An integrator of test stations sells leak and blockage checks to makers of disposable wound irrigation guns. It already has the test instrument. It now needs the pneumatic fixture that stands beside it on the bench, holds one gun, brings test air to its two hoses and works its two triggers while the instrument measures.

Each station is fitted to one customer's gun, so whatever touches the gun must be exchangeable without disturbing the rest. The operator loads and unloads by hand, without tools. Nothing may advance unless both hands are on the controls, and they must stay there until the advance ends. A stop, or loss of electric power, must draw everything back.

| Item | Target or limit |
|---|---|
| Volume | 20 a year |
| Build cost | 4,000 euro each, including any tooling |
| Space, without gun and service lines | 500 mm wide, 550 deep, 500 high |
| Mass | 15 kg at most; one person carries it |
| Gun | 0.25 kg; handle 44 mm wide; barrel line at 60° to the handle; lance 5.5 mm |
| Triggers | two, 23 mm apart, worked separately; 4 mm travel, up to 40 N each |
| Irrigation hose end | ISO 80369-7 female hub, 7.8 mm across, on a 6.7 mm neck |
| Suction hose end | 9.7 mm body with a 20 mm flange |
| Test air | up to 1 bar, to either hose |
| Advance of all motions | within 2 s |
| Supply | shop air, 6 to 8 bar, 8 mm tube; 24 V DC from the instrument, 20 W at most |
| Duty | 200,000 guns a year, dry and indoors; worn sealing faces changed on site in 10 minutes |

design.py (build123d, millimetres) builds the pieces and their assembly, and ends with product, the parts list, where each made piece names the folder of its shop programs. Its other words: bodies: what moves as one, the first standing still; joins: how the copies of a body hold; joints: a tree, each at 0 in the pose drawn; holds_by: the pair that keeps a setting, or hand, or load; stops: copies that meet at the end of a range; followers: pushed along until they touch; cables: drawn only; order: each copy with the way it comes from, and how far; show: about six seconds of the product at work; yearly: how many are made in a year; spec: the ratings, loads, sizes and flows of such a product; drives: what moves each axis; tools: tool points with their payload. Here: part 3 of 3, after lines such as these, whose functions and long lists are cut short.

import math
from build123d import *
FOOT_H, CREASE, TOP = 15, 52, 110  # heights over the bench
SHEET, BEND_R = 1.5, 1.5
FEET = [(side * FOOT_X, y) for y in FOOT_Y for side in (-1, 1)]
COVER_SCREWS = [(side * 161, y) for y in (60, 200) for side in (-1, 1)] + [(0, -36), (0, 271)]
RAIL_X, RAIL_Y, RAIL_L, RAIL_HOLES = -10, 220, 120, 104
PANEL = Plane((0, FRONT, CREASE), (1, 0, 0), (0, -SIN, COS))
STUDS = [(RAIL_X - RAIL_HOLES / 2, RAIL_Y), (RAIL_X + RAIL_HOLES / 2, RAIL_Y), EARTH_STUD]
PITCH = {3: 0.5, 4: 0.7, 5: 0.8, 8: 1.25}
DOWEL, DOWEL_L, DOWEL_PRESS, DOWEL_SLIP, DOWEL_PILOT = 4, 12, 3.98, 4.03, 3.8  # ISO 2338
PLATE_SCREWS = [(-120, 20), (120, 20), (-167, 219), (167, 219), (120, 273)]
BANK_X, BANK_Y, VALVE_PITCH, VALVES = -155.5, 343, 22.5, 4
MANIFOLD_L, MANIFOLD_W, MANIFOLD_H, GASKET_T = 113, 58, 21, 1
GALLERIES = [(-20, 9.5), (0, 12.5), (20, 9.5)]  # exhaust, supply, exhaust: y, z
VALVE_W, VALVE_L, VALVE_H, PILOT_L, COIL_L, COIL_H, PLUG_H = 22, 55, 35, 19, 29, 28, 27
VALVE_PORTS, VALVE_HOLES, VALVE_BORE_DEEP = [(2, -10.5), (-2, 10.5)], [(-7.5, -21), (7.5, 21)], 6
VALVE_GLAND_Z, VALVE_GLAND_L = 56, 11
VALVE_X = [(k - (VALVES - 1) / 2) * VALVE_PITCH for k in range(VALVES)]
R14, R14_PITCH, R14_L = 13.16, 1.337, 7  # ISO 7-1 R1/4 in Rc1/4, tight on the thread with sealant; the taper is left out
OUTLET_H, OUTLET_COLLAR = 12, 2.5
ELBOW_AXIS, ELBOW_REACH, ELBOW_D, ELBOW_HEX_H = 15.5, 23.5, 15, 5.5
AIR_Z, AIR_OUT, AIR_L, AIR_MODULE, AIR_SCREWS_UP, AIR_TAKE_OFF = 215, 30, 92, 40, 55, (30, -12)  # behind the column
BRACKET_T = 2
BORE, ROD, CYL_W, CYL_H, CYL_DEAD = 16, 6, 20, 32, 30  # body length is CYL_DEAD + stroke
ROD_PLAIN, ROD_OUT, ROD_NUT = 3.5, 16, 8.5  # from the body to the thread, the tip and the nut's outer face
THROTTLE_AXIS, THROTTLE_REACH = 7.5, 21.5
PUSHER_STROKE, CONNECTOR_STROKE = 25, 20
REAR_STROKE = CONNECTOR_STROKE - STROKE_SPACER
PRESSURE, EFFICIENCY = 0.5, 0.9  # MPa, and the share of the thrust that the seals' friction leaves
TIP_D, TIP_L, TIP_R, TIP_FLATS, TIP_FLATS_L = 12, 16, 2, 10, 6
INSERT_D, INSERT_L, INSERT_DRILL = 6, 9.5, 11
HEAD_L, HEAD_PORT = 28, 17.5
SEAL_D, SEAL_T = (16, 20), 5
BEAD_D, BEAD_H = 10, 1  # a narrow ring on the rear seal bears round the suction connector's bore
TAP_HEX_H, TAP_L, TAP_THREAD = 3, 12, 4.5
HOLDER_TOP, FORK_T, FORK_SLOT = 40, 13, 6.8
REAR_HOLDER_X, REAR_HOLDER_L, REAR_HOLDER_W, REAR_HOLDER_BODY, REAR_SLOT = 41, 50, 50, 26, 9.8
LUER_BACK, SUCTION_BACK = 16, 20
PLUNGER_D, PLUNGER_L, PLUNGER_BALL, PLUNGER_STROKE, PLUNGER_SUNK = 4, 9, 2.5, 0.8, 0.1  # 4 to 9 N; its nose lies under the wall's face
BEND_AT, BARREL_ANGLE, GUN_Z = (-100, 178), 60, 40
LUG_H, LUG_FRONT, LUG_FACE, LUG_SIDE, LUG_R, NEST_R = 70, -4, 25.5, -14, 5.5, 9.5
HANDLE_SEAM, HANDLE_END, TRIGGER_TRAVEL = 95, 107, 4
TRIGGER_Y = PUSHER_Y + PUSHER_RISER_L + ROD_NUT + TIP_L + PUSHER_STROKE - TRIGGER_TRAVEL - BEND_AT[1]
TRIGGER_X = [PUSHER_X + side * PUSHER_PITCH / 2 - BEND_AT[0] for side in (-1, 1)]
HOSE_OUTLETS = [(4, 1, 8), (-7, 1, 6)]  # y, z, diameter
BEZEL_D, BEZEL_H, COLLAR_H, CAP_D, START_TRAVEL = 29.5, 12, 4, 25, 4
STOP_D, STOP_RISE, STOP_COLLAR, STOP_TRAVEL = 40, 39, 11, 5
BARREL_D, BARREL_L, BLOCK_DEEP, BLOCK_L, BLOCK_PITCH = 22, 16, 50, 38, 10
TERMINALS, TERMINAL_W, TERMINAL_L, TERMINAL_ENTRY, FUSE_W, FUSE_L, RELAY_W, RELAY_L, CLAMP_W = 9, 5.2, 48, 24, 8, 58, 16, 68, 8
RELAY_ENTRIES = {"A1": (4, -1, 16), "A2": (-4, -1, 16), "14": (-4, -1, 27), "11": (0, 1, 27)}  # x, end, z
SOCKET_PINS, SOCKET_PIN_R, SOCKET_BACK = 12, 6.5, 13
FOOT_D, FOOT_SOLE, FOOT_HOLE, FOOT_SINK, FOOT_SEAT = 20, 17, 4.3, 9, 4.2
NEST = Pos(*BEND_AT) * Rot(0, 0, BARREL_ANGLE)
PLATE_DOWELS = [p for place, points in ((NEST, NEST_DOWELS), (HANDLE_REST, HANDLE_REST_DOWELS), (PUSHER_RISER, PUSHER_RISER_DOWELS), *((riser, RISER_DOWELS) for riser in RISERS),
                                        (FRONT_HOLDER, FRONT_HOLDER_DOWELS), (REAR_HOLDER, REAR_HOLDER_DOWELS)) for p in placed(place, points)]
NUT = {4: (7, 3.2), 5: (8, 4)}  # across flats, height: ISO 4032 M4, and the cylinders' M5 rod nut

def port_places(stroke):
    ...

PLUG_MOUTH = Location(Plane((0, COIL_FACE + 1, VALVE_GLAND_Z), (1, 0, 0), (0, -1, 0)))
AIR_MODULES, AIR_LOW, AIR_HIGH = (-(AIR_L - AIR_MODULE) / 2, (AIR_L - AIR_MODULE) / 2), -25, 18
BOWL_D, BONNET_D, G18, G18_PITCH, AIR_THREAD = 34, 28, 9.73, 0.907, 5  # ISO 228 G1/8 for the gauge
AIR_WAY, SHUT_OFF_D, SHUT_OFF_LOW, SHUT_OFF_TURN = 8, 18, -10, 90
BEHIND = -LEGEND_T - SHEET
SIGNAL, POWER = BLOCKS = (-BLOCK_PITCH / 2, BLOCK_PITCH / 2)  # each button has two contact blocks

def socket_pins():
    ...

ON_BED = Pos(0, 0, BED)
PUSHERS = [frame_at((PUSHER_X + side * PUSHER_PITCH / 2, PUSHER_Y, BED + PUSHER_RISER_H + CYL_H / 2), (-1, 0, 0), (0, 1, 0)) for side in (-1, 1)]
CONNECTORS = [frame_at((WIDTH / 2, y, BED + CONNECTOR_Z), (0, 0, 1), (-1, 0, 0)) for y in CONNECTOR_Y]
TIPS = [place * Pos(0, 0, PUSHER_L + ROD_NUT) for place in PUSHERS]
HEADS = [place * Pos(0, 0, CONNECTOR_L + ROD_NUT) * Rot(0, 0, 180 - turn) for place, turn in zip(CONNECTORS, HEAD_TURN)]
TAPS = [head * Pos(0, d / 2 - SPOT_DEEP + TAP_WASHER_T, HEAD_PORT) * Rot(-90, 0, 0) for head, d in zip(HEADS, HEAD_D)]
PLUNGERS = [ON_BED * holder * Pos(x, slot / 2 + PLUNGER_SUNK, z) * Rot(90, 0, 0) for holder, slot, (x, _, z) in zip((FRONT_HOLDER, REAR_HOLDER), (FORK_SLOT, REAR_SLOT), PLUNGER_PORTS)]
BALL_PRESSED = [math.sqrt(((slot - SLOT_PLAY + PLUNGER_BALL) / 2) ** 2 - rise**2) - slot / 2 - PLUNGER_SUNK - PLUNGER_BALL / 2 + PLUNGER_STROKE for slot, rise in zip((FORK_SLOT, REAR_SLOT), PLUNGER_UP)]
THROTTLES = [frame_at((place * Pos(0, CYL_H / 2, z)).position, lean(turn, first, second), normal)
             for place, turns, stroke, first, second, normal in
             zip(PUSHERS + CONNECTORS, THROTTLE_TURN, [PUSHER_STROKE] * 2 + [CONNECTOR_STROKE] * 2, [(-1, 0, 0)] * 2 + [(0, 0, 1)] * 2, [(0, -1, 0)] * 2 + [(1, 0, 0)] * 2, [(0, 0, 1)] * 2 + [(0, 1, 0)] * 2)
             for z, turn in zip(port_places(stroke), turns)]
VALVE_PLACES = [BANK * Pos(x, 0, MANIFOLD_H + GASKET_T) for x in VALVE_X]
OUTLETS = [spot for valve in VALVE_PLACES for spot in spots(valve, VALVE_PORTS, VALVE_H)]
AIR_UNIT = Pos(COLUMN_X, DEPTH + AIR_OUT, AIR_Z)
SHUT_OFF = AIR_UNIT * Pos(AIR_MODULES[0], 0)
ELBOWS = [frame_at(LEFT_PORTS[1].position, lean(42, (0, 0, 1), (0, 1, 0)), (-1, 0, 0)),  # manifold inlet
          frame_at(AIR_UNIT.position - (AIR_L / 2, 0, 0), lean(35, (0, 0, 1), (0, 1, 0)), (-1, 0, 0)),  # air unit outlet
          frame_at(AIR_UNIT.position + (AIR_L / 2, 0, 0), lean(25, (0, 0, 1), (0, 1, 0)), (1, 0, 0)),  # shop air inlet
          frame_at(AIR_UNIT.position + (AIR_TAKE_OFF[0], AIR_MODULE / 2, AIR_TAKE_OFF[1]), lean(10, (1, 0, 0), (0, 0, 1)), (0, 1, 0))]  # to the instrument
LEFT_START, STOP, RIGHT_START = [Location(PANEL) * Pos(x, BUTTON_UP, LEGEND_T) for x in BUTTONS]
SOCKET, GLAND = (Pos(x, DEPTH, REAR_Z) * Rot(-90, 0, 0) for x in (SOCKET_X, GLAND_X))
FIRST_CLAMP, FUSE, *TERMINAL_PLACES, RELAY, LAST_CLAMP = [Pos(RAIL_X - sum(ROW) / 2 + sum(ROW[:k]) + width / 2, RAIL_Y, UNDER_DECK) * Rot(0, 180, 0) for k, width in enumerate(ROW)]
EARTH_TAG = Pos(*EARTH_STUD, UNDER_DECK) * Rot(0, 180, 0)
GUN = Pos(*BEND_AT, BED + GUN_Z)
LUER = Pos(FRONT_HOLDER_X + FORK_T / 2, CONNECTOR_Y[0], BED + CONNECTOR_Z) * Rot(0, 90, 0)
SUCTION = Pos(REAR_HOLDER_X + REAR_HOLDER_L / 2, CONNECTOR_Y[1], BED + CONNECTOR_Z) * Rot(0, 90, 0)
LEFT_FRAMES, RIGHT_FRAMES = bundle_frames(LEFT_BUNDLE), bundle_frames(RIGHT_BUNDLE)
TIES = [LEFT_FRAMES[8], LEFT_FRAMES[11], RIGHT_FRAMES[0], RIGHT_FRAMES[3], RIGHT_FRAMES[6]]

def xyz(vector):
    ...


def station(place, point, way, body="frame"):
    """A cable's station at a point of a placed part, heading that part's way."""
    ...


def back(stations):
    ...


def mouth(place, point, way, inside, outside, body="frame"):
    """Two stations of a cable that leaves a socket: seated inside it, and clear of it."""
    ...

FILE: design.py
def cable(d, finish, *stations):
    """Stations are given whole, or as bare points on the frame, where the cable heads from the last to the next."""
    points = [Vector(s[1] if isinstance(s[0], str) else s) for s in stations]
    through = []
    for k, s in enumerate(stations):
        way = sum(((b - a).normalized() for a, b in zip(points[max(k - 1, 0):k + 1], points[max(k - 1, 0) + 1:k + 2])), Vector())
        through.append(s if isinstance(s[0], str) else ["frame", xyz(points[k]), xyz(way.normalized())])
    return {"d": d, "finish": finish, "through": through}


def strand(frames, k):
    """The k-th of four tubes in a bundle."""
    return [station(place, (2.05 * (1, -1, -1, 1)[k], 2.05 * (1, 1, -1, -1)[k], 0), (0, 0, 1)) for place in frames]


def drive_tube(valve, retracts, *stations):
    """From a valve to its cylinder. The front outlet, which is live at rest, goes to the port at the rod's end; the rear outlet to the port behind the piston."""
    outlet, port = OUTLETS[2 * valve + (not retracts)], THROTTLES[2 * valve + retracts]
    return cable(4, "black rubber", *mouth(outlet, (0, 0, OUTLET_H + OUTLET_COLLAR), (0, 0, 1), 12, 3), *stations,
                 *back(mouth(port, (THROTTLE_REACH, 0, THROTTLE_AXIS), (1, 0, 0), 12, 2)))


RETRACTS, EXTENDS = True, False


def elbow(k):
    return mouth(ELBOWS[k], (ELBOW_REACH, 0, ELBOW_AXIS), (1, 0, 0), 15, 3)


def contact(place, x, end):
    return mouth(place, (x, end * BLOCK_L / 2, 8 - BLOCK_DEEP), (0, end, 0), 5, 3)


def clamp_point(place, end, length=TERMINAL_L, x=0, z=TERMINAL_ENTRY):
    return mouth(place, (x, end * length / 2, z), (0, end, 0), 5, 3)


def relay_point(name):
    x, end, z = RELAY_ENTRIES[name]
    return clamp_point(RELAY, end, RELAY_L, x, z)


def near(stations, dx, dy, dz):
    return tuple(Vector(stations[-1][1]) + (dx, dy, dz))


def wire(colour, start, *rest):
    *via, end = rest
    return cable(1.4, f"{colour} plastic", *start, *via, *back(end))


def socket_wire(k, colour, end):
    start = mouth(SOCKET, (*socket_pins()[k], -SOCKET_BACK), (0, 0, -1), 0, 3)
    return wire(colour, start, near(start, 9, -9, 5), (-92, 262 + k, 70 + k), near(end, -12, 12, -3 - k / 2), end)


def button_wire(colour, place, x, end):
    start = contact(place, x, -1)
    return wire(colour, start, near(start, 0, 0, -11), near(start, 0, 16, -14), near(start, -start[0][1][0] * 0.4, 85, -6), near(end, 0, -22, -14), end)


def link(start, end, dy=14, dz=16):
    """A wire from one contact block to another, which runs straight across between them."""
    span = end[0][1][0] - start[0][1][0]
    side, turn = math.copysign(1, span), min(abs(span) / 2, 12)
    corners = [near(start, turn * side, dy, dz)] + ([near(end, -turn * side, dy, dz)] if abs(span) > 2 * turn else [])
    return wire("red", start, *[station(Pos(*corner), (0, 0, 0), (side, 0, 0)) for corner in corners], end)


HARNESS_TOP, HARNESS_END = station(Pos(-139, 243, 377), (0, 0, 0), (0.75, -0.1, -0.65)), station(Pos(-8, 165, 62), (0, 0, 0), (0.1, -0.1, 1))
COIL_LEADS = [[(-176, 243, 394)], [(-176, 247, 392), (-181, 247, 383), (-174, 246, 377), (-157, 245, 379)], [(-151, 246, 393), (-151, 244, 384)], [(-132, 246, 395), (-143, 246, 388)]]
COMMON, START_L, START_R, STOP_IN, *OUTPUTS, COIL_FEED = TERMINAL_PLACES

# Supply: one rail, 24 V DC from the instrument by the signal socket, fused at 1 A; four coils of 3 W and the relay draw 0.52 A.
# Socket pins: 24 V, 0 V, inputs left start, right start and stop, outputs 1 to 4, the outputs' common, hold, earth.
# Coil power: fuse, the stop's closed power contact, the power contacts of both start buttons in series, terminal 9, the outputs' common.
# Each valve coil is switched on its live side: from the common through the instrument's relay contact, terminal 5 to 8 and the harness; back to 0 V at terminal 1.
# The coils' four 0 V leads are crimped together in the head of the harness, where the splice is left out
# Hold: the stop relay's coil lies between terminals 9 and 1. Its contact 14-11, in series with a fifth output of the instrument, bridges the start buttons,
# but not the stop. The instrument closes that output once the last rod has had time to come out, opens it after the test, and reads the common on its fourth input to see it drop.
# So no rod is sent out without both hands, but without end-of-stroke sensors one that sticks may still come out after they have left.
# The stop cuts the coils by its own contact, and its release restores nothing until both buttons are pressed again.
# Signal contacts: 24 V from the fuse to terminals 2, 3 and 4. The instrument starts only if both buttons close within 0.5 s.
# With the stop pressed or the supply lost, all valves spring back and all rods retract.
# Air: shop air to the filter regulator, 0.5 MPa through the shut-off and exhaust valve to the manifold, two 4 mm tubes from each valve to its cylinder.
# Test air: from the air unit's take-off to the instrument, which has its own fine filter and regulators, and from there by one tube to each head.
# The rear head's tap is turned back and up with its rod, so that its tube clears the plate.
# Triggers pressed, air flows out of the open lance, which shows a blockage; triggers released, each hose is leak tested up to its shut valve.
CABLES = [
    drive_tube(0, RETRACTS, (-187, 339, 411), (-185, 364, 421), (-183, 394, 406), (-180, 402, 372), *strand(LEFT_FRAMES, 1), (-119, 66, 181)),
    drive_tube(0, EXTENDS, (-190, 359, 408), (-187, 376, 413), (-180, 392, 399), (-176, 393, 369), *strand(LEFT_FRAMES, 0), (-115, 58, 181)),
    drive_tube(1, RETRACTS, (-161, 338, 416), (-149, 364, 433), (-140, 394, 414), (-164, 404, 373), *strand(LEFT_FRAMES, 2), (-116, 57, 186), (-100, 72, 187)),
    drive_tube(1, EXTENDS, (-169, 359, 411), (-170, 377, 421), (-170, 394, 405), (-169, 395, 370), *strand(LEFT_FRAMES, 3), (-104, 49, 180)),
    drive_tube(2, RETRACTS, (-133, 340, 419), (-113, 348, 440), (-85, 355, 448), (-52, 360, 438), (-32, 365, 400), (-38, 365, 352), *strand(RIGHT_FRAMES, 0), (163, 235, 199), (186, 165, 205), (181, 129, 198), (164, 109, 184)),
    drive_tube(2, EXTENDS, (-137, 357, 418), (-115, 359, 438), (-86, 361, 445), (-55, 365, 435), (-35, 369, 400), (-41, 369, 352), *strand(RIGHT_FRAMES, 3), (165, 242, 205), (171, 195, 223), (175, 152, 226), (174, 120, 216), (172, 103, 189)),
    drive_tube(3, RETRACTS, (-112, 339, 410), (-87, 350, 421), (-58, 357, 411), (-44, 360, 374), *strand(RIGHT_FRAMES, 1), (143, 271, 186)),
    drive_tube(3, EXTENDS, (-115, 355, 410), (-90, 358, 420), (-62, 362, 408), (-50, 364, 372), *strand(RIGHT_FRAMES, 2), (148, 276, 186)),
    cable(8, "black rubber", *elbow(0), (-224, 388, 364), (-211, 416, 351), (-196, 414, 315), (-192, 378, 282), *back(elbow(1))),
    cable(8, "black rubber", *elbow(2), (-60, 337, 258), (-32, 344, 262), (4, 348, 243), (36, 350, 195), (63, 352, 138), (92, 345, 55), (150, 335, 10), (215, 335, 18), (240, 345, 75), (226, 352, 132), (194, 358, 177),
          (158, 364, 194), (123, 372, 175), (82, 382, 132), (10, 392, 92), (-100, 396, 98), (-199, 395, 88), (-277, 392, 69), (-343, 386, 97), (-366, 380, 158), (-345, 378, 216), (-304, 380, 240), (-270, 386, 219),
          (-275, 394, 179), (-314, 400, 144), (-380, 408, 123), (-440, 412, 116)),  # shop air
    cable(8, "black rubber", *elbow(3), (-45, 352, 220), (5, 357, 237), (70, 345, 232), (139, 332, 210), (195, 303, 183), (237, 250, 137), (232, 150, 110), (224, 70, 88), (210, 0, 61), (192, -60, 36), (175, -100, 19), (162, -160, 5), (165, -220, 4)),  # air for the instrument
    cable(5, "#8fb4c6 plastic", *mouth(TAPS[0], (0, 0, TAP_L), (0, 0, 1), 0, 1, "front connector"), station(Pos(99.5, 36, 128), (0, 0, 0), (0, -1, -0.25), "front connector"), (98, 12, 125), (93, -8, 118), (75, -36, 101), (47, -66, 81), (20, -92, 58), (-8, -115, 28), (-28, -150, 7), (-40, -200, 2.5)),  # test air, front
    cable(5, "#8fb4c6 plastic", *mouth(TAPS[1], (0, 0, TAP_L), (0, 0, 1), 0, 1, "rear connector"), station(Pos(99, 288, 167), (0, 0, 0), (0, 1, 0.1), "rear connector"), (105, 318, 163), (128, 331, 150), (163, 322, 132), (194, 297, 112),
          (205, 255, 92), (202, 185, 56), (197, 110, 22), (196, 40, 7), (198, -30, 4), (205, -110, 3), (210, -190, 3)),  # test air, rear
    cable(8, "#deded6 plastic", *mouth(GUN, (HANDLE_END, *HOSE_OUTLETS[0][:2]), (1, 0, 0), 9, 6), (83, 170, 165), (133, 152, 161), (174, 128, 153), (213, 85, 134), (241, 25, 110), (246, -50, 78), (200, -140, 35), (115, -205, 6),
          (35, -200, 4), (2, -150, 6), (5, -100, 28), (14, -64, 53), (21, -32, 83), (19, -10, 111), (15, 12, 129), (5, 68, 143), (-9, 125, 173), (-19, 178, 185), (-15, 222, 176), (8, 244, 160),
          *back(mouth(SUCTION, (0, 0, -SUCTION_BACK), (0, 0, -1), 7, 3))),  # the gun's suction hose
    cable(6, "#deded6 plastic", *mouth(GUN, (HANDLE_END, *HOSE_OUTLETS[1][:2]), (1, 0, 0), 9, 2), (27, 164, 170), (29, 142, 188), (18, 114, 182), (16, 92, 168), (26, 78, 152),
          *back(mouth(LUER, (0, 0, -LUER_BACK), (0, 0, -1), 0, 2))),  # the gun's irrigation hose
    cable(8, "#6b665c rubber", *mouth(SOCKET, (0, 0, 44), (0, 0, 1), 9, 4), (-140, 375, 34), (-195, 430, 16), (-258, 449, 12), (-328, 454, 12), (-362, 409, 6), (-335, 358, 4), (-287, 364, 4), (-252, 408, 4), (-210, 422, 4),
          (-188, 390, 4), (-230, 355, 4), (-295, 334, 4), (-358, 322, 4), (-430, 324, 4)),  # to the instrument
    cable(6.5, "black rubber", HARNESS_TOP, (-120, 240, 360), (-102, 237, 340), (-87, 236, 316), (-82, 243, 285), (-86, 260, 244), (-87, 278, 197), (-83, 294, 150), (-78, 323, 109), (-75, 340, 71),
          *back(mouth(GLAND, (0, 0, 23), (0, 0, 1), 36, 5)), (-62, 225, 40), (-28, 180, 38), HARNESS_END),  # coil harness
    *[cable(1.6, colour, *mouth(valve * PLUG_MOUTH, (side, 0, VALVE_GLAND_L), (0, 0, 1), 15, 1), *[(x + side, y, z + side) for x, y, z in way], HARNESS_TOP)
      for valve, way in zip(VALVE_PLACES, COIL_LEADS) for side, colour in ((-1, "#a0604c plastic"), (1, "black plastic"))],
    *[wire("blue" if place is COMMON else "brown", [HARNESS_END], near(clamp_point(place, -1), 0, -20, -3), clamp_point(place, -1)) for place in (COMMON, *OUTPUTS)],
    socket_wire(0, "red", clamp_point(FUSE, 1, FUSE_L)),
    *[socket_wire(k + 1, colour, clamp_point(place, 1)) for k, (place, colour) in enumerate(zip(TERMINAL_PLACES, ["blue", *["white"] * 3, *["brown"] * 4, "red"]))],
    socket_wire(10, "orange", relay_point("11")),
    wire("green", mouth(SOCKET, (*socket_pins()[11], -SOCKET_BACK), (0, 0, -1), 0, 3), (-116, 256, 62), (-111, 252, 96), mouth(EARTH_TAG, (0, 14, 2), (0, 1, 0), 5, 3)),
    wire("red", clamp_point(FUSE, -1, FUSE_L), (-60, 150, 80), (-138, 55, 80), near(contact(LEFT_START, SIGNAL, 1), 0, 10, 8), contact(LEFT_START, SIGNAL, 1)),
    link(contact(LEFT_START, SIGNAL, 1), contact(STOP, SIGNAL, 1)),
    link(contact(STOP, SIGNAL, 1), contact(STOP, POWER, 1)),
    link(contact(STOP, POWER, 1), contact(RIGHT_START, SIGNAL, 1)),
    button_wire("white", LEFT_START, SIGNAL, clamp_point(START_L, -1)),
    button_wire("white", RIGHT_START, SIGNAL, clamp_point(START_R, -1)),
    button_wire("white", STOP, SIGNAL, clamp_point(STOP_IN, -1)),
    link(contact(STOP, POWER, -1), contact(LEFT_START, POWER, -1), -4, -10),
    link(contact(LEFT_START, POWER, 1), contact(RIGHT_START, POWER, 1), 20, 12),
    button_wire("red", RIGHT_START, POWER, clamp_point(COIL_FEED, -1)),
    button_wire("red", STOP, POWER, relay_point("14")),
    wire("red", clamp_point(COIL_FEED, -1), near(clamp_point(COIL_FEED, -1), 1, -12, 2), near(relay_point("A1"), -1, -7, 0), relay_point("A1")),
    wire("blue", clamp_point(COMMON, -1), near(clamp_point(COMMON, -1), 12, -16, 9), near(relay_point("A2"), -12, -12, 4), relay_point("A2")),
]


# ================================================================ product
def made(folder, material="aluminium 6061-T6", finish="aluminium"):
    return {"folder": folder, "material": material, "finish": finish}


def bought(name, material, finish, grams, *threads, **more):
    return {"bought": name, "material": material, "finish": finish, "grams": grams, **({"threads": list(threads)} if threads else {}), **more}


def thread(male, d, pitch, start, end):
    return {"male": male, "d": d, "pitch": pitch, "from": list(start), "to": list(end)}


def cap_screw(size):
    return {"bought": f"ISO4762 {size}", "finish": "blackened steel"}


def cylinder_unit(stroke):
    return f"free-mount air cylinder {BORE} x {stroke}, double acting, rod thread M5"


def cylinder(name, stroke, grams):
    unit, length = cylinder_unit(stroke), CYL_DEAD + stroke
    return {
        f"{name} body": bought(unit, "aluminium", "aluminium", grams, *[thread(False, 5, PITCH[5], (0, CYL_H / 2, z), (0, CYL_H / 2 - 4.5, z)) for z in port_places(stroke)]),
        f"{name} cover": bought(unit, "aluminium", "aluminium", 2),
        f"{name} circlip": bought(unit, "spring steel", "stainless steel", 0.6),
        f"{name} rod seal": bought(unit, "rubber NBR", "black rubber", 0.1),
        f"{name} rod": bought(unit, "stainless steel", "stainless steel", 17, thread(True, 5, PITCH[5], (0, 0, length + ROD_PLAIN), (0, 0, length + ROD_OUT))),
        f"{name} piston seal": bought(unit, "rubber NBR", "black rubber", 0.2),
        f"{name} cover seal": bought(unit, "rubber NBR", "black rubber", 0.1),
        f"{name} bush": bought(unit, "phosphor bronze", "bronze", 0.8),
        **{f"{name} {end} bumper": bought(unit, "rubber NBR", "black rubber", 0.1) for end in ("rear", "front")},
    }


def names(piece, *numbers):
    return [f"{piece}-{n}" for n in numbers]


def every(piece, count):
    return names(piece, *range(1, count + 1))


def unit(prefix, parts, number):
    return [f"{prefix} {part}".strip() + f"-{number}" for part in parts]


def put(copies, way=None, travel=40, **more):
    return {"put": [copies] if isinstance(copies, str) else copies, **({"from": xyz(way), "travel": travel} if way is not None else {}), **more}


def group(name, *steps):
    return {"group": name, "steps": list(steps)}


def normal(place):
    return Plane(place).z_dir


ABOVE, BELOW, LEFT, RIGHT, AHEAD, BEHIND_IT = (0, 0, 1), (0, 0, -1), (-1, 0, 0), (1, 0, 0), (0, -1, 0), (0, 1, 0)
OUT_OF_PANEL = PANEL.z_dir
ROD_PARTS = ("rod", "piston seal", "rear bumper", "front bumper")
CYLINDER_PARTS, THROTTLE_PARTS = ("body", "cover", "cover seal", "circlip", "bush", "rod seal", *ROD_PARTS), ("needle", "body", "ring", "collar")
VALVE_PARTS = ("body", "spool", "pilot", "end cover", "override", "yoke", "coil", "plug", "plug gland")
R14_MALE = thread(True, R14, R14_PITCH, (0, 0, 0), (0, 0, -R14_L))
BARREL_THREAD, RING_THREAD = thread(True, BARREL_D, 1.5, (0, 0, BEHIND), (0, 0, 4 - BARREL_L)), thread(False, BARREL_D, 1.5, (0, 0, BEHIND), (0, 0, BEHIND - 5))
START_UNIT, STOP_UNIT = "industrial push button 22 mm, momentary, flush, metal bezel, 2 NO, 24 V 3 A", "emergency stop button 22 mm, 40 mm mushroom, twist release, 2 NC, 24 V 3 A"
VALVE_UNIT = "pneumatic solenoid valve 5/2, Rc1/4, spring return, 24 V DC 3 W, plug with suppressor diode"
THROTTLE_UNIT, OUTLET_UNIT, ELBOW_UNIT = "one-way flow control elbow M5, meter-out, push-in 4 mm tube", "push-in pneumatic fitting R1/4 with thread sealant, 4 mm tube, straight, 10 bar, short", "push-in elbow R1/4 with thread sealant, for 8 mm tube, 10 bar"
AIR_UNIT_NAME, TAP_UNIT, LEGEND_UNIT = "air filter regulator with lockable shut-off and exhaust valve, gauge and bracket, Rc1/4, 10 bar", "tube fitting M5 with union nut, 5 x 3 tube", "legend holder for 22 mm buttons, with label"
SOCKET_UNIT, GLAND_UNIT, RELAY_UNIT = "GX20 panel socket, 12 pins, 125 V 5 A", "nylon cable gland M16 x 1.5 with lock nut, cable 4.5 to 10 mm", "plug-in relay 24 V DC 0.5 W, contact 8 A, with rail socket and diode"
GUN_UNIT, PLUNGER_UNIT = "wound irrigation gun, the work piece", "ball plunger M4 x 9, slot, steel, 4 to 9 N"
THRUST = math.floor(PRESSURE * math.pi * BORE**2 / 4)
PUSHER_BODIES, CONNECTOR_BODIES = ("left pusher", "right pusher"), ("front connector", "rear connector")
BALL_BODIES, STROKES = ("front plunger ball", "rear plunger ball"), (PUSHER_STROKE, PUSHER_STROKE, CONNECTOR_STROKE, REAR_STROKE)
HOSE_ENDS = ("Luer connector-1", "Suction connector-1")


PAST_FRAME = (30, -30, 0)  # left start, right start, stop: the start buttons' backs come in beside the floor frame


def from_inside(copy, depth, inward):
    """In through the open floor, then up against the back of the panel."""
    return {"put": [copy], "path": [xyz(-OUT_OF_PANEL * depth), [inward, 40, 0], [0, 0, -110]]}


product = {
    "name": "Pneumatic leak test fixture for a wound irrigation gun",
    "yearly": 20,

    "pieces": {
        "Housing wall": made("housing_wall", "steel DC01", "#dcdcd2 paint"),
        "Housing deck": made("housing_deck", "steel DC01", "#dcdcd2 paint"),
        "Floor frame": made("floor_frame", "steel DC01", "#dcdcd2 paint"),
        "Bottom cover": made("bottom_cover", "aluminium 5052-H32", "#dcdcd2 paint"),
        "Tooling plate": made("tooling_plate"),
        "Column": made("column", "aluminium 6063-T6"),
        "Shelf": made("shelf"),
        "Override cover": made("override_cover", "steel DC01", "#dcdcd2 paint"),
        "Gun nest": made("gun_nest"),
        "Handle rest": made("handle_rest"),
        "Lance rest": made("lance_rest"),
        "Pusher riser": made("pusher_riser"),
        "Connector riser": made("connector_riser"),
        "Front holder": made("front_holder"),
        "Luer fork": made("luer_fork", "phenolic laminate", "#9a5f38 plastic"),
        "Rear holder": made("rear_holder"),
        "Front head": made("front_head", "stainless steel 303", "stainless steel"),
        "Rear head": made("rear_head", "stainless steel 303", "stainless steel"),
        "Front seal": made("front_seal", "TPU", "#1424b4 plastic"),
        "Rear seal": made("rear_seal", "TPU", "#1424b4 plastic"),
        "Pusher tip": made("pusher_tip", "acetal (POM)", "white plastic"),
        "Start shroud": made("start_shroud", "acetal (POM)", "black plastic"),
        **cylinder("Pusher cylinder", PUSHER_STROKE, 60),
        **cylinder("Connector cylinder", CONNECTOR_STROKE, 55),
        "Stroke spacer": bought(cylinder_unit(CONNECTOR_STROKE), "aluminium", "aluminium", 0.9),
        "Ball plunger body": bought(PLUNGER_UNIT, "mild steel", "blackened steel", 0.67, thread(True, PLUNGER_D, PITCH[4], (0, 0, -PLUNGER_L), (0, 0, 0))),  # set with thread lock
        "Ball plunger ball": bought(PLUNGER_UNIT, "hardened steel", "hardened steel", 0.064),
        "Speed controller needle": bought(THROTTLE_UNIT, "brass", "nickel", 5, thread(True, 5, PITCH[5], (0, 0, 0), (0, 0, -3.5))),
        "Speed controller body": bought(THROTTLE_UNIT, "pbt", "black plastic", 1.5),
        "Speed controller ring": bought(THROTTLE_UNIT, "brass", "nickel", 0.4),
        "Speed controller collar": bought(THROTTLE_UNIT, "pom", "black plastic", 0.1),
        "Tube tap": bought(TAP_UNIT, "brass", "nickel", 3, thread(True, 5, PITCH[5], (0, 0, 0), (0, 0, -TAP_THREAD)), thread(True, 7, 0.75, (0, 0, TAP_HEX_H), (0, 0, TAP_HEX_H + 4))),
        "Tap sealing washer": bought("captive sealing washer for M5 fittings, 5 x 8 x 1", "pvc", "white plastic", 0.04),
        "Tube tap nut": bought(TAP_UNIT, "brass", "nickel", 1.5, thread(False, 7, 0.75, (0, 0, TAP_HEX_H), (0, 0, TAP_HEX_H + 5))),
        "Manifold": bought("valve manifold, 4 stations, Rc1/4", "aluminium", "aluminium", 280,
                           *[thread(False, R14, R14_PITCH, (side * MANIFOLD_L / 2, y, z), (side * (MANIFOLD_L / 2 - R14_L - 2), y, z)) for side in (-1, 1) for y, z in GALLERIES],
                           *[thread(False, 3, PITCH[3], (x + a, b, MANIFOLD_H), (x + a, b, MANIFOLD_H - 6.5)) for x in VALVE_X for a, b in VALVE_HOLES]),
        "Silencer": bought("sintered pneumatic silencer R1/4, flat", "brass", "brass", 11, R14_MALE),
        "Blanking plug": bought("hexagon blanking plug R1/4 with thread sealant", "brass", "brass", 14, R14_MALE),
        "Valve gasket": bought("manifold gasket for a 22 mm valve", "rubber NBR", "black rubber", 1.2),
        "Valve body": bought(VALVE_UNIT, "aluminium", "aluminium", 82, *[thread(False, R14, R14_PITCH, (x, y, VALVE_H), (x, y, VALVE_H - R14_L - 2)) for x, y in VALVE_PORTS]),
        "Valve spool": bought(VALVE_UNIT, "aluminium", "aluminium", 5),
        "Valve pilot": bought(VALVE_UNIT, "pa6", "black plastic", 14),
        "Valve end cover": bought(VALVE_UNIT, "pa6", "black plastic", 5),
        "Valve override": bought(VALVE_UNIT, "pom", "blue plastic", 0.3),
        "Valve yoke": bought(VALVE_UNIT, "mild steel", "zinc steel", 10),
        "Valve coil": bought(VALVE_UNIT, "pa6 over copper", "#1e1e20 plastic", 60),
        "Valve plug": bought(VALVE_UNIT, "pa6", "#cfc4a6 plastic", 13),
        "Valve plug gland": bought(VALVE_UNIT, "pa6", "#857a60 plastic", 2),
        "Outlet fitting": bought(OUTLET_UNIT, "brass", "nickel", 14, R14_MALE),
        "Outlet fitting collar": bought(OUTLET_UNIT, "pom", "black plastic", 0.1),
        "Elbow stud": bought(ELBOW_UNIT, "brass", "brass", 15.6, R14_MALE),
        "Elbow body": bought(ELBOW_UNIT, "pbt", "black plastic", 4),
        "Elbow ring": bought(ELBOW_UNIT, "brass", "nickel", 0.4),
        "Elbow collar": bought(ELBOW_UNIT, "pom", "#1c50c8 plastic", 0.4),
        "Take-off elbow collar": bought(ELBOW_UNIT, "pom", "black plastic", 0.4),
        "Air unit body": bought(AIR_UNIT_NAME, "aluminium", "#d8d8d0 paint", 240, *[thread(False, R14, R14_PITCH, (side * AIR_L / 2, 0, 0), (side * (AIR_L / 2 - R14_L - 2), 0, 0)) for side in (-1, 1)],
                                thread(False, R14, R14_PITCH, (AIR_TAKE_OFF[0], AIR_MODULE / 2, AIR_TAKE_OFF[1]), (AIR_TAKE_OFF[0], AIR_MODULE / 2 - R14_L - 2, AIR_TAKE_OFF[1])),
                                thread(False, BOWL_D - 3, 1.5, (AIR_MODULES[1], 0, AIR_LOW), (AIR_MODULES[1], 0, AIR_LOW + AIR_THREAD)),
                                thread(False, BONNET_D, 1, (AIR_MODULES[1], 0, AIR_HIGH), (AIR_MODULES[1], 0, AIR_HIGH - AIR_THREAD)),
                                thread(False, G18, G18_PITCH, (AIR_MODULES[0], AIR_MODULE / 2, 0), (AIR_MODULES[0], AIR_MODULE / 2 - AIR_THREAD - 1, 0))),
        "Air unit bowl": bought(AIR_UNIT_NAME, "pc", "clear", 20, thread(True, BOWL_D - 3, 1.5, (0, 0, 0), (0, 0, AIR_THREAD - 0.5))),
        "Air unit knob": bought(AIR_UNIT_NAME, "pom", "black plastic", 12, thread(True, BONNET_D, 1, (0, 0, AIR_HIGH + BRACKET_T), (0, 0, AIR_HIGH - AIR_THREAD + 0.5))),
        "Air unit shut-off": bought(AIR_UNIT_NAME, "pom", "red plastic", 19),
        "Air unit gauge": bought(AIR_UNIT_NAME, "mild steel", "black paint", 45, thread(True, G18, G18_PITCH, (0, 0, 0), (0, 0, -AIR_THREAD))),
        "Air unit bracket": bought(AIR_UNIT_NAME, "mild steel", "black paint", 70),
        "Slot nut": bought("T-slot nut for profile, slot 8, M5, drop-in with ball, steel", "mild steel", "zinc steel", 14.3, thread(False, 5, PITCH[5], (0, 0, 1.2), (0, 0, -6.4))),
        "Legend holder": bought(LEGEND_UNIT, "abs", "black plastic", 2),
        "Legend label": bought(LEGEND_UNIT, "pvc", "white plastic", 0.2),
        "Start button barrel": bought(START_UNIT, "pa66", "black plastic", 9, BARREL_THREAD),
        "Start button bezel": bought(START_UNIT, "brass", "chrome", 6),
        "Start button cap": bought(START_UNIT, "pc", "#129a6c plastic", 2.5),
        "Start button nut": bought(START_UNIT, "pa66", "grey plastic", 2, RING_THREAD),
        "Start button contacts": bought(START_UNIT, "pa66", "grey plastic", 28),
        "Stop button barrel": bought(STOP_UNIT, "pa66", "black plastic", 10, BARREL_THREAD),
        "Stop button head": bought(STOP_UNIT, "pa6", "#dc4038 plastic", 14),
        "Stop button nut": bought(STOP_UNIT, "pa66", "grey plastic", 2, RING_THREAD),
        "Stop button contacts": bought(STOP_UNIT, "pa66", "grey plastic", 28),
        "Rail": bought(f"top hat rail 35 x 7.5, EN 60715, {RAIL_L} long", "mild steel", "zinc steel", 42),
        "End clamp": bought("screw end clamp for 35 mm rail", "pa66", "grey plastic", 8),
        "Fuse terminal": bought("rail fuse terminal with 5 x 20 fuse, 1 A", "pa66", "black plastic", 16),
        "Terminal": bought("rail terminal block 2.5 mm2, 24 A", "pa66", "grey plastic", 7),
        "Relay socket": bought(RELAY_UNIT, "pa66", "blue plastic", 35),
        "Stop relay": bought(RELAY_UNIT, "pc", "#d09030 plastic", 18),
        "Earth tag": bought("crimp ring terminal M4, bare, 0.5-1.5 mm2", "copper, tinned", "tin", 0.6),
        "Signal socket": bought(SOCKET_UNIT, "zinc", "nickel", 14, thread(True, 20, 1, (0, 0, 0), (0, 0, -9)), thread(True, 19, 1, (0, 0, 2), (0, 0, 9))),
        "Signal socket nut": bought(SOCKET_UNIT, "brass", "nickel", 4, thread(False, 20, 1, (0, 0, -SHEET), (0, 0, -SHEET - 4))),
        "Signal plug": bought("GX20 cable plug, 12 contacts, 8 mm cable, 125 V 5 A", "zinc", "nickel", 28, thread(False, 19, 1, (0, 0, 3), (0, 0, 9))),
        "Cable gland": bought(GLAND_UNIT, "pa66", "black plastic", 7, thread(True, 16, 1.5, (0, 0, 0), (0, 0, -8))),
        "Cable gland nut": bought(GLAND_UNIT, "pa66", "black plastic", 1, thread(False, 16, 1.5, (0, 0, -SHEET), (0, 0, -SHEET - 4))),
        "Rubber foot": bought(f"rubber foot {FOOT_D} x {FOOT_H}, screw hole M4, 9 kg", "rubber", "black rubber", 4.8),
        "Cable tie": bought("cable tie 2.5 x 100, black nylon", "pa66", "black plastic", 0.3, flexible=True),
        "Uncut cable tie": bought("cable tie 2.5 x 100, black nylon, not cut short", "pa66", "black plastic", 0.4, flexible=True),
        "Deck nut": {"bought": "CLINCH M5"},
        "Frame nut": {"bought": "CLINCH M4"},
        "Deck stud": {"bought": "STUD M4x10"},
        "Stud nut": {"bought": "ISO4032 M4"},
        "Rod nut": bought("cylinder rod nut M5, 8 across flats, 4 high", "mild steel", "zinc steel", 1.1, thread(False, 5, PITCH[5], (0, 0, 0), (0, 0, NUT[5][1]))),
        "Tip insert": {"bought": f"INSERT M5x{INSERT_L}"},
        "Dowel": {"bought": f"ISO2338 {DOWEL}x{DOWEL_L}"},
        "Cover screw": {"bought": "ISO7380 M4x8"},
        **{name: cap_screw("M5x12") for name in ("Plate screw", "Nest screw", "Handle rest screw", "Bracket screw")},
        **{name: cap_screw("M4x16") for name in ("Fork screw", "Connector riser screw")},
        "Lance rest screw": cap_screw("M4x12"),
        **{name: cap_screw("M8x25") for name in ("Column screw", "Shelf screw")},
        "Foot screw": cap_screw("M4x10"),
        "Override cover screw": cap_screw("M4x10"),
        "Holder screw": cap_screw("M5x16"),
        "Pusher riser screw": cap_screw("M5x20"),
        "Pusher cylinder screw": cap_screw("M4x40"),
        "Connector cylinder screw": cap_screw("M4x25"),
        "Manifold screw": cap_screw("M4x30"),
        "Valve screw": cap_screw("M3x35"),
        "Gun body": bought(GUN_UNIT, "abs", "#f2ece8 plastic", 165, prop=True),
        "Gun end cap": bought(GUN_UNIT, "abs", "#f2ece8 plastic", 5, prop=True),
        "Gun nose": bought(GUN_UNIT, "abs", "#1f6b40 plastic", 20, prop=True),
        "Gun button": bought(GUN_UNIT, "abs", "#f05060 plastic", 0.2, prop=True),
        "Gun trigger": bought(GUN_UNIT, "abs", "#1f6b40 plastic", 1.5),
        "Luer connector": bought("female luer hose end of the work piece", "pc", "#deded6 plastic", 0.8, prop=True),
        "Suction connector": bought("suction hose end of the work piece", "pvc", "#14286e plastic", 2, prop=True),
    },
    "bodies": {
        "frame": ["Housing wall-1"],
        **{body: [*unit("Pusher cylinder", ROD_PARTS, n), f"Rod nut-{n}", f"Pusher tip-{n}", f"Tip insert-{n}"] for n, body in enumerate(PUSHER_BODIES, 1)},
        "front connector": [*unit("Connector cylinder", ROD_PARTS, 1), "Rod nut-3", "Front head-1", "Front seal-1", "Tube tap-1", "Tap sealing washer-1", "Tube tap nut-1"],
        "rear connector": [*unit("Connector cylinder", ROD_PARTS, 2), "Stroke spacer-1", "Rod nut-4", "Rear head-1", "Rear seal-1", "Tube tap-2", "Tap sealing washer-2", "Tube tap nut-2"],
        **{body: [f"Ball plunger ball-{n}"] for n, body in enumerate(BALL_BODIES, 1)},
        "shut-off": ["Air unit shut-off-1"],
        "left start": ["Start button cap-1"],
        "right start": ["Start button cap-2"],
        "stop": ["Stop button head-1"],
        "left trigger": ["Gun trigger-1"],
        "right trigger": ["Gun trigger-2"],
    },
    "joins": [
        ["Housing deck-1", "Housing wall-1", "weld"],  # TIG corner seam, ground flush; the bead that fills the gap is left out
        *[["Floor frame-1", copy, "weld"] for copy in ("Housing wall-1", "Housing deck-1")],  # TIG stitches all round
        *[[copy, "Housing deck-1", "press"] for copy in every("Deck nut", len(PLATE_SCREWS)) + every("Deck stud", len(STUDS))],
        *[[copy, "Floor frame-1", "press"] for copy in every("Frame nut", len(FEET + COVER_SCREWS))],
        *[[copy, "Tooling plate-1", "press"] for copy in every("Dowel", len(PLATE_DOWELS))],
        *[[copy, "Rail-1", "clamp"] for copy in every("End clamp", 2)],
        *[[f"Speed controller ring-{n}", f"Speed controller body-{n}", "press"] for n in range(1, len(THROTTLES) + 1)],
        *[[f"Elbow body-{n}", f"Elbow stud-{n}", "press"] for n in range(1, len(ELBOWS) + 1)],  # pushed over barbs, on which it swivels stiffly
        ["Stroke spacer-1", "Connector cylinder rod-2", "press"],  # a tight sleeve against the piston, fitted by the cylinder's maker
        *[[f"Tip insert-{n}", f"Pusher tip-{n}", "press"] for n in (1, 2)],  # knurled and melted in
        *[[f"{end} seal-1", f"{end} head-1", "press"] for end in ("Front", "Rear")],  # the neck is drawn as turned, before the seat squeezes it
        ["Gun body-1", "Gun nest-1", "rests"],
        ["Gun body-1", "Handle rest-1", "rests"],
        ["Luer connector-1", "Luer fork-1", "rests"],
        ["Suction connector-1", "Rear holder-1", "rests"],
    ],
    "joints": [
        *[{"name": body, "type": "slide", "on": "frame", "moves": body, "at": xyz(place.position), "axis": xyz(normal(place)), "range": [0, stroke]}
          for body, place, stroke in zip(PUSHER_BODIES + CONNECTOR_BODIES, PUSHERS + CONNECTORS, STROKES)],
        *[{"name": body, "type": "slide", "on": "frame", "moves": body, "at": xyz(place.position), "axis": list(BEHIND_IT), "range": [round(-pressed, 2), round(PLUNGER_STROKE - pressed, 2)]}
          for body, place, pressed in zip(BALL_BODIES, PLUNGERS, BALL_PRESSED)],
        {"name": "shut-off", "type": "hinge", "on": "frame", "moves": "shut-off", "at": xyz(SHUT_OFF.position), "axis": list(ABOVE), "range": [0, SHUT_OFF_TURN],
         "holds_by": ["Air unit shut-off-1", "Air unit body-1"]},
        # The buttons spring back inside their units; the stop latches there and is twisted free, but only its push is given
        *[{"name": body, "type": "slide", "on": "frame", "moves": body, "at": xyz(place.position), "axis": xyz(-OUT_OF_PANEL), "range": [0, travel]}
          for body, place, travel in (("left start", LEFT_START, START_TRAVEL), ("right start", RIGHT_START, START_TRAVEL), ("stop", STOP, STOP_TRAVEL))],
        *[{"name": body, "type": "slide", "on": "frame", "moves": body, "at": xyz((GUN * Pos(x, TRIGGER_Y)).position), "axis": [0, 1, 0], "range": [0, TRIGGER_TRAVEL]}
          for body, x in zip(("left trigger", "right trigger"), TRIGGER_X)],
    ],
    "stops": [{"joint": body, "at": stroke, "between": unit(*cylinder_copy)} for body, stroke, cylinder_copy in
              zip(PUSHER_BODIES + CONNECTOR_BODIES, STROKES, [(name, ("front bumper", "body"), n) for name in ("Pusher cylinder", "Connector cylinder") for n in (1, 2)])],
    # The triggers' return springs belong to the gun and are left out
    "followers": [{"joint": body, "between": [f"Gun trigger-{n}", f"Pusher tip-{n}"], "toward": -1} for n, body in enumerate(("left trigger", "right trigger"), 1)],
    "drives": [
        *[{"joint": body, "by": [f"Pusher cylinder body-{n}", f"Pusher cylinder rod-{n}"], "rated": round(EFFICIENCY * THRUST), "peak": THRUST, "speed": 100} for n, body in enumerate(PUSHER_BODIES, 1)],
        *[{"joint": body, "by": [f"Connector cylinder body-{n}", f"Connector cylinder rod-{n}"], "rated": round(EFFICIENCY * THRUST), "peak": THRUST, "speed": 150} for n, body in enumerate(CONNECTOR_BODIES, 1)],
    ],
    "tools": [
        *[{"on": f"Pusher tip-{n}", "at": xyz((place * Pos(0, 0, TIP_L)).position), "payload_kg": 0.25} for n, place in enumerate(TIPS, 1)],
        *[{"on": copy, "at": xyz((head * Pos(BEAD_D / 2, 0, HEAD_L + SEAL_T)).position), "payload_kg": 0.25} for copy, head in zip(("Front seal-1", "Rear seal-1"), HEADS)],
    ],
    "cables": CABLES,
    "order": [
        put("Housing wall-1"),
        group("deck", put("Housing deck-1"), put(every("Deck nut", len(PLATE_SCREWS)), BELOW, 100), put(every("Deck stud", len(STUDS)), ABOVE, 15)),
        put("@deck", ABOVE, 110),
        group("floor", put("Floor frame-1"), put(every("Frame nut", len(FEET + COVER_SCREWS)), ABOVE, 10)),
        put("@floor", BELOW, 20),
        put(unit("Legend", ("holder", "label"), 1), OUT_OF_PANEL),
        put(every("Start shroud", 2), OUT_OF_PANEL),
        *[put(unit("Start button", ("barrel", "bezel", "cap"), n), OUT_OF_PANEL) for n in (1, 2)],
        put(unit("Stop button", ("barrel", "head"), 1), OUT_OF_PANEL),
        *[from_inside(copy, 16, inward) for copy, inward in zip((*every("Start button nut", 2), "Stop button nut-1"), PAST_FRAME)],
        *[from_inside(copy, 8, inward) for copy, inward in zip((*every("Start button contacts", 2), "Stop button contacts-1"), PAST_FRAME)],
        put(["Signal socket-1", "Cable gland-1"], BEHIND_IT),
        {"put": ["Signal socket nut-1", "Cable gland nut-1"], "path": [[0, -45, 0], [0, 0, -70]]},
        group("rail", put("Rail-1"), put("End clamp-1", LEFT, RAIL_L), put("Fuse terminal-1", RIGHT, RAIL_L), *[put(copy, RIGHT, RAIL_L) for copy in every("Terminal", TERMINALS)],
              put(["Relay socket-1", "Stop relay-1"], RIGHT, RAIL_L), put("End clamp-2", RIGHT, RAIL_L)),
        put("@rail", BELOW, 110),
        put("Earth tag-1", BELOW, 110),
        put(every("Stud nut", len(STUDS)), BELOW, 110),
        group("plate", put("Tooling plate-1"), put(every("Dowel", len(PLATE_DOWELS)), ABOVE, 15), put("Pusher riser-1", ABOVE), put(every("Pusher riser screw", 2), BELOW),
              put("Column-1", ABOVE), put(every("Column screw", 2), BELOW)),
        put("@plate", ABOVE),
        put(every("Plate screw", len(PLATE_SCREWS)), ABOVE),
        group("luer holder", put("Front holder-1"), put("Luer fork-1", ABOVE), put("Fork screw-1", BELOW)),
        put("@luer holder", ABOVE),
        put(["Gun nest-1", "Handle rest-1", "Lance rest-1", "Rear holder-1", *every("Connector riser", 2)], ABOVE, 80),
        put(every("Nest screw", 2) + every("Handle rest screw", 2) + every("Lance rest screw", 2) + every("Holder screw", 5) + every("Connector riser screw", 6), ABOVE, 80),
        *[put(unit("Ball plunger", ("body", "ball"), n), BEHIND_IT, 15) for n in (1, 2)],
        *[step for n, body in enumerate(PUSHER_BODIES, 1) for step in (
            group(f"{body} tip", put(f"Pusher tip-{n}"), put(f"Tip insert-{n}", AHEAD, 15)),
            group(f"{body} unit", put(unit("Pusher cylinder", CYLINDER_PARTS, n)), put(f"Rod nut-{n}", BEHIND_IT), put(f"@{body} tip", BEHIND_IT)), put(f"@{body} unit", ABOVE, 60))],
        put(every("Pusher cylinder screw", 4), ABOVE, 60),
        *[step for n, end, tap, spacer in ((1, "Front", ["Tube tap-1", "Tube tap nut-1"], []), (2, "Rear", ["Tube tap-2", "Tube tap nut-2"], ["Stroke spacer-1"])) for step in (
            group(f"{end} head", put(f"{end} head-1"), put(f"{end} seal-1", LEFT), put(f"Tap sealing washer-{n}", normal(TAPS[n - 1])), put(tap, normal(TAPS[n - 1]))),
            group(f"{end} unit", put(unit("Connector cylinder", CYLINDER_PARTS, n) + spacer), put(f"Rod nut-{n + 2}", LEFT), put(f"@{end} head", LEFT)), put(f"@{end} unit", ABOVE, 60))],
        put(every("Connector cylinder screw", 4), ABOVE, 60),
        *[put(unit("Speed controller", THROTTLE_PARTS, n), normal(place), 8) for n, place in enumerate(THROTTLES, 1)],
        put(every("Slot nut", 2), ABOVE, 70),
        group("air unit", put(unit("Air unit", ("body", "bowl", "knob", "shut-off", "gauge", "bracket"), 1)),
              *[put([*unit("Elbow", ("stud", "body", "ring"), n), f"Elbow collar-{n}" if n < 4 else "Take-off elbow collar-1"], normal(ELBOWS[n - 1])) for n in (2, 3, 4)]),
        put("@air unit", BEHIND_IT, 60),
        put(every("Bracket screw", 2), BEHIND_IT, 80),
        put("Shelf-1", ABOVE),
        put(every("Shelf screw", 2), ABOVE),
        group("valve bank", put("Manifold-1"), put(unit("Elbow", ("stud", "body", "ring", "collar"), 1), LEFT), put(every("Blanking plug", 2), LEFT), put([*every("Silencer", 2), "Blanking plug-3"], RIGHT),
              put(every("Valve gasket", VALVES), ABOVE), *[put(unit("Valve", VALVE_PARTS, n), ABOVE, 70) for n in range(1, VALVES + 1)], put(every("Valve screw", 2 * VALVES), ABOVE, 70),
              *[put(unit("Outlet fitting", ("", "collar"), n), ABOVE) for n in range(1, 2 * VALVES + 1)]),
        put("@valve bank", ABOVE),
        put(every("Manifold screw", 4), ABOVE, 90),
        put("Override cover-1", ABOVE, 90),
        put(every("Override cover screw", 2), ABOVE, 90),
        put([*every("Cable tie", len(TIES)), "Uncut cable tie-1"], in_place="tied"),
        put(every("Rubber foot", len(FEET)), BELOW),
        put(every("Foot screw", len(FEET)), BELOW),
        put("Bottom cover-1", BELOW),
        put(every("Cover screw", len(COVER_SCREWS)), BELOW),
        put("Signal plug-1", BEHIND_IT),
        put(["Gun body-1", "Gun end cap-1", "Gun nose-1", "Gun button-1", *every("Gun trigger", 2)], ABOVE, 60),
        {"put": list(HOSE_ENDS), "path": [[12, 0, 0], [0, 0, 40]]},  # each hose is laid in its slot, and drawn back under the ball until its flange bears
    ],
    "show": [
        {"move": {"left start": START_TRAVEL, "right start": START_TRAVEL}, "seconds": 0.5},
        {"move": {"front connector": CONNECTOR_STROKE, "rear connector": REAR_STROKE}, "seconds": 1},
        {"move": {"left pusher": PUSHER_STROKE}, "seconds": 0.8},
        {"move": {"right pusher": PUSHER_STROKE}, "seconds": 0.8},
        {"move": {"left start": 0, "right start": 0}, "seconds": 0.7},
        {"move": {"left pusher": 0, "right pusher": 0}, "seconds": 1},
        {"move": {"front connector": 0, "rear connector": 0}, "seconds": 1},
    ],
    "spec": {
        "grams": 10000,
        "volts": 24,
        "watts": 13,
        "flows": [*[{"of": "air", "bar": 1, "in": xyz((tap * Pos(0, 0, TAP_L - 1)).position), "out": xyz((head * Pos(0, 0, HEAD_L + 2)).position), "bore": 2} for tap, head in zip(TAPS, HEADS)],
                  {"of": "air", "bar": 10 * PRESSURE, "in": xyz(AIR_UNIT.position + (AIR_L / 2, 0, 0)), "out": xyz(AIR_UNIT.position - (AIR_L / 2, 0, 0)),
                   "open": {"shut-off": 0}, "shut": {"shut-off": SHUT_OFF_TURN}, "bore": 5}],
        "loads": [{"on": "Luer fork-1", "newtons": THRUST, "way": list(LEFT), "at": xyz(LUER.position - (0, 0, FORK_SLOT / 2 + 1))},
                  {"on": "Rear holder-1", "newtons": THRUST, "way": list(LEFT), "at": xyz(SUCTION.position - (0, 0, REAR_SLOT / 2 + 1))},
                  {"on": "Gun nest-1", "newtons": 2 * THRUST, "way": list(BEHIND_IT), "at": xyz((ON_BED * NEST * Pos(LUG_FACE, 0, GUN_Z)).position)}],
    },
}
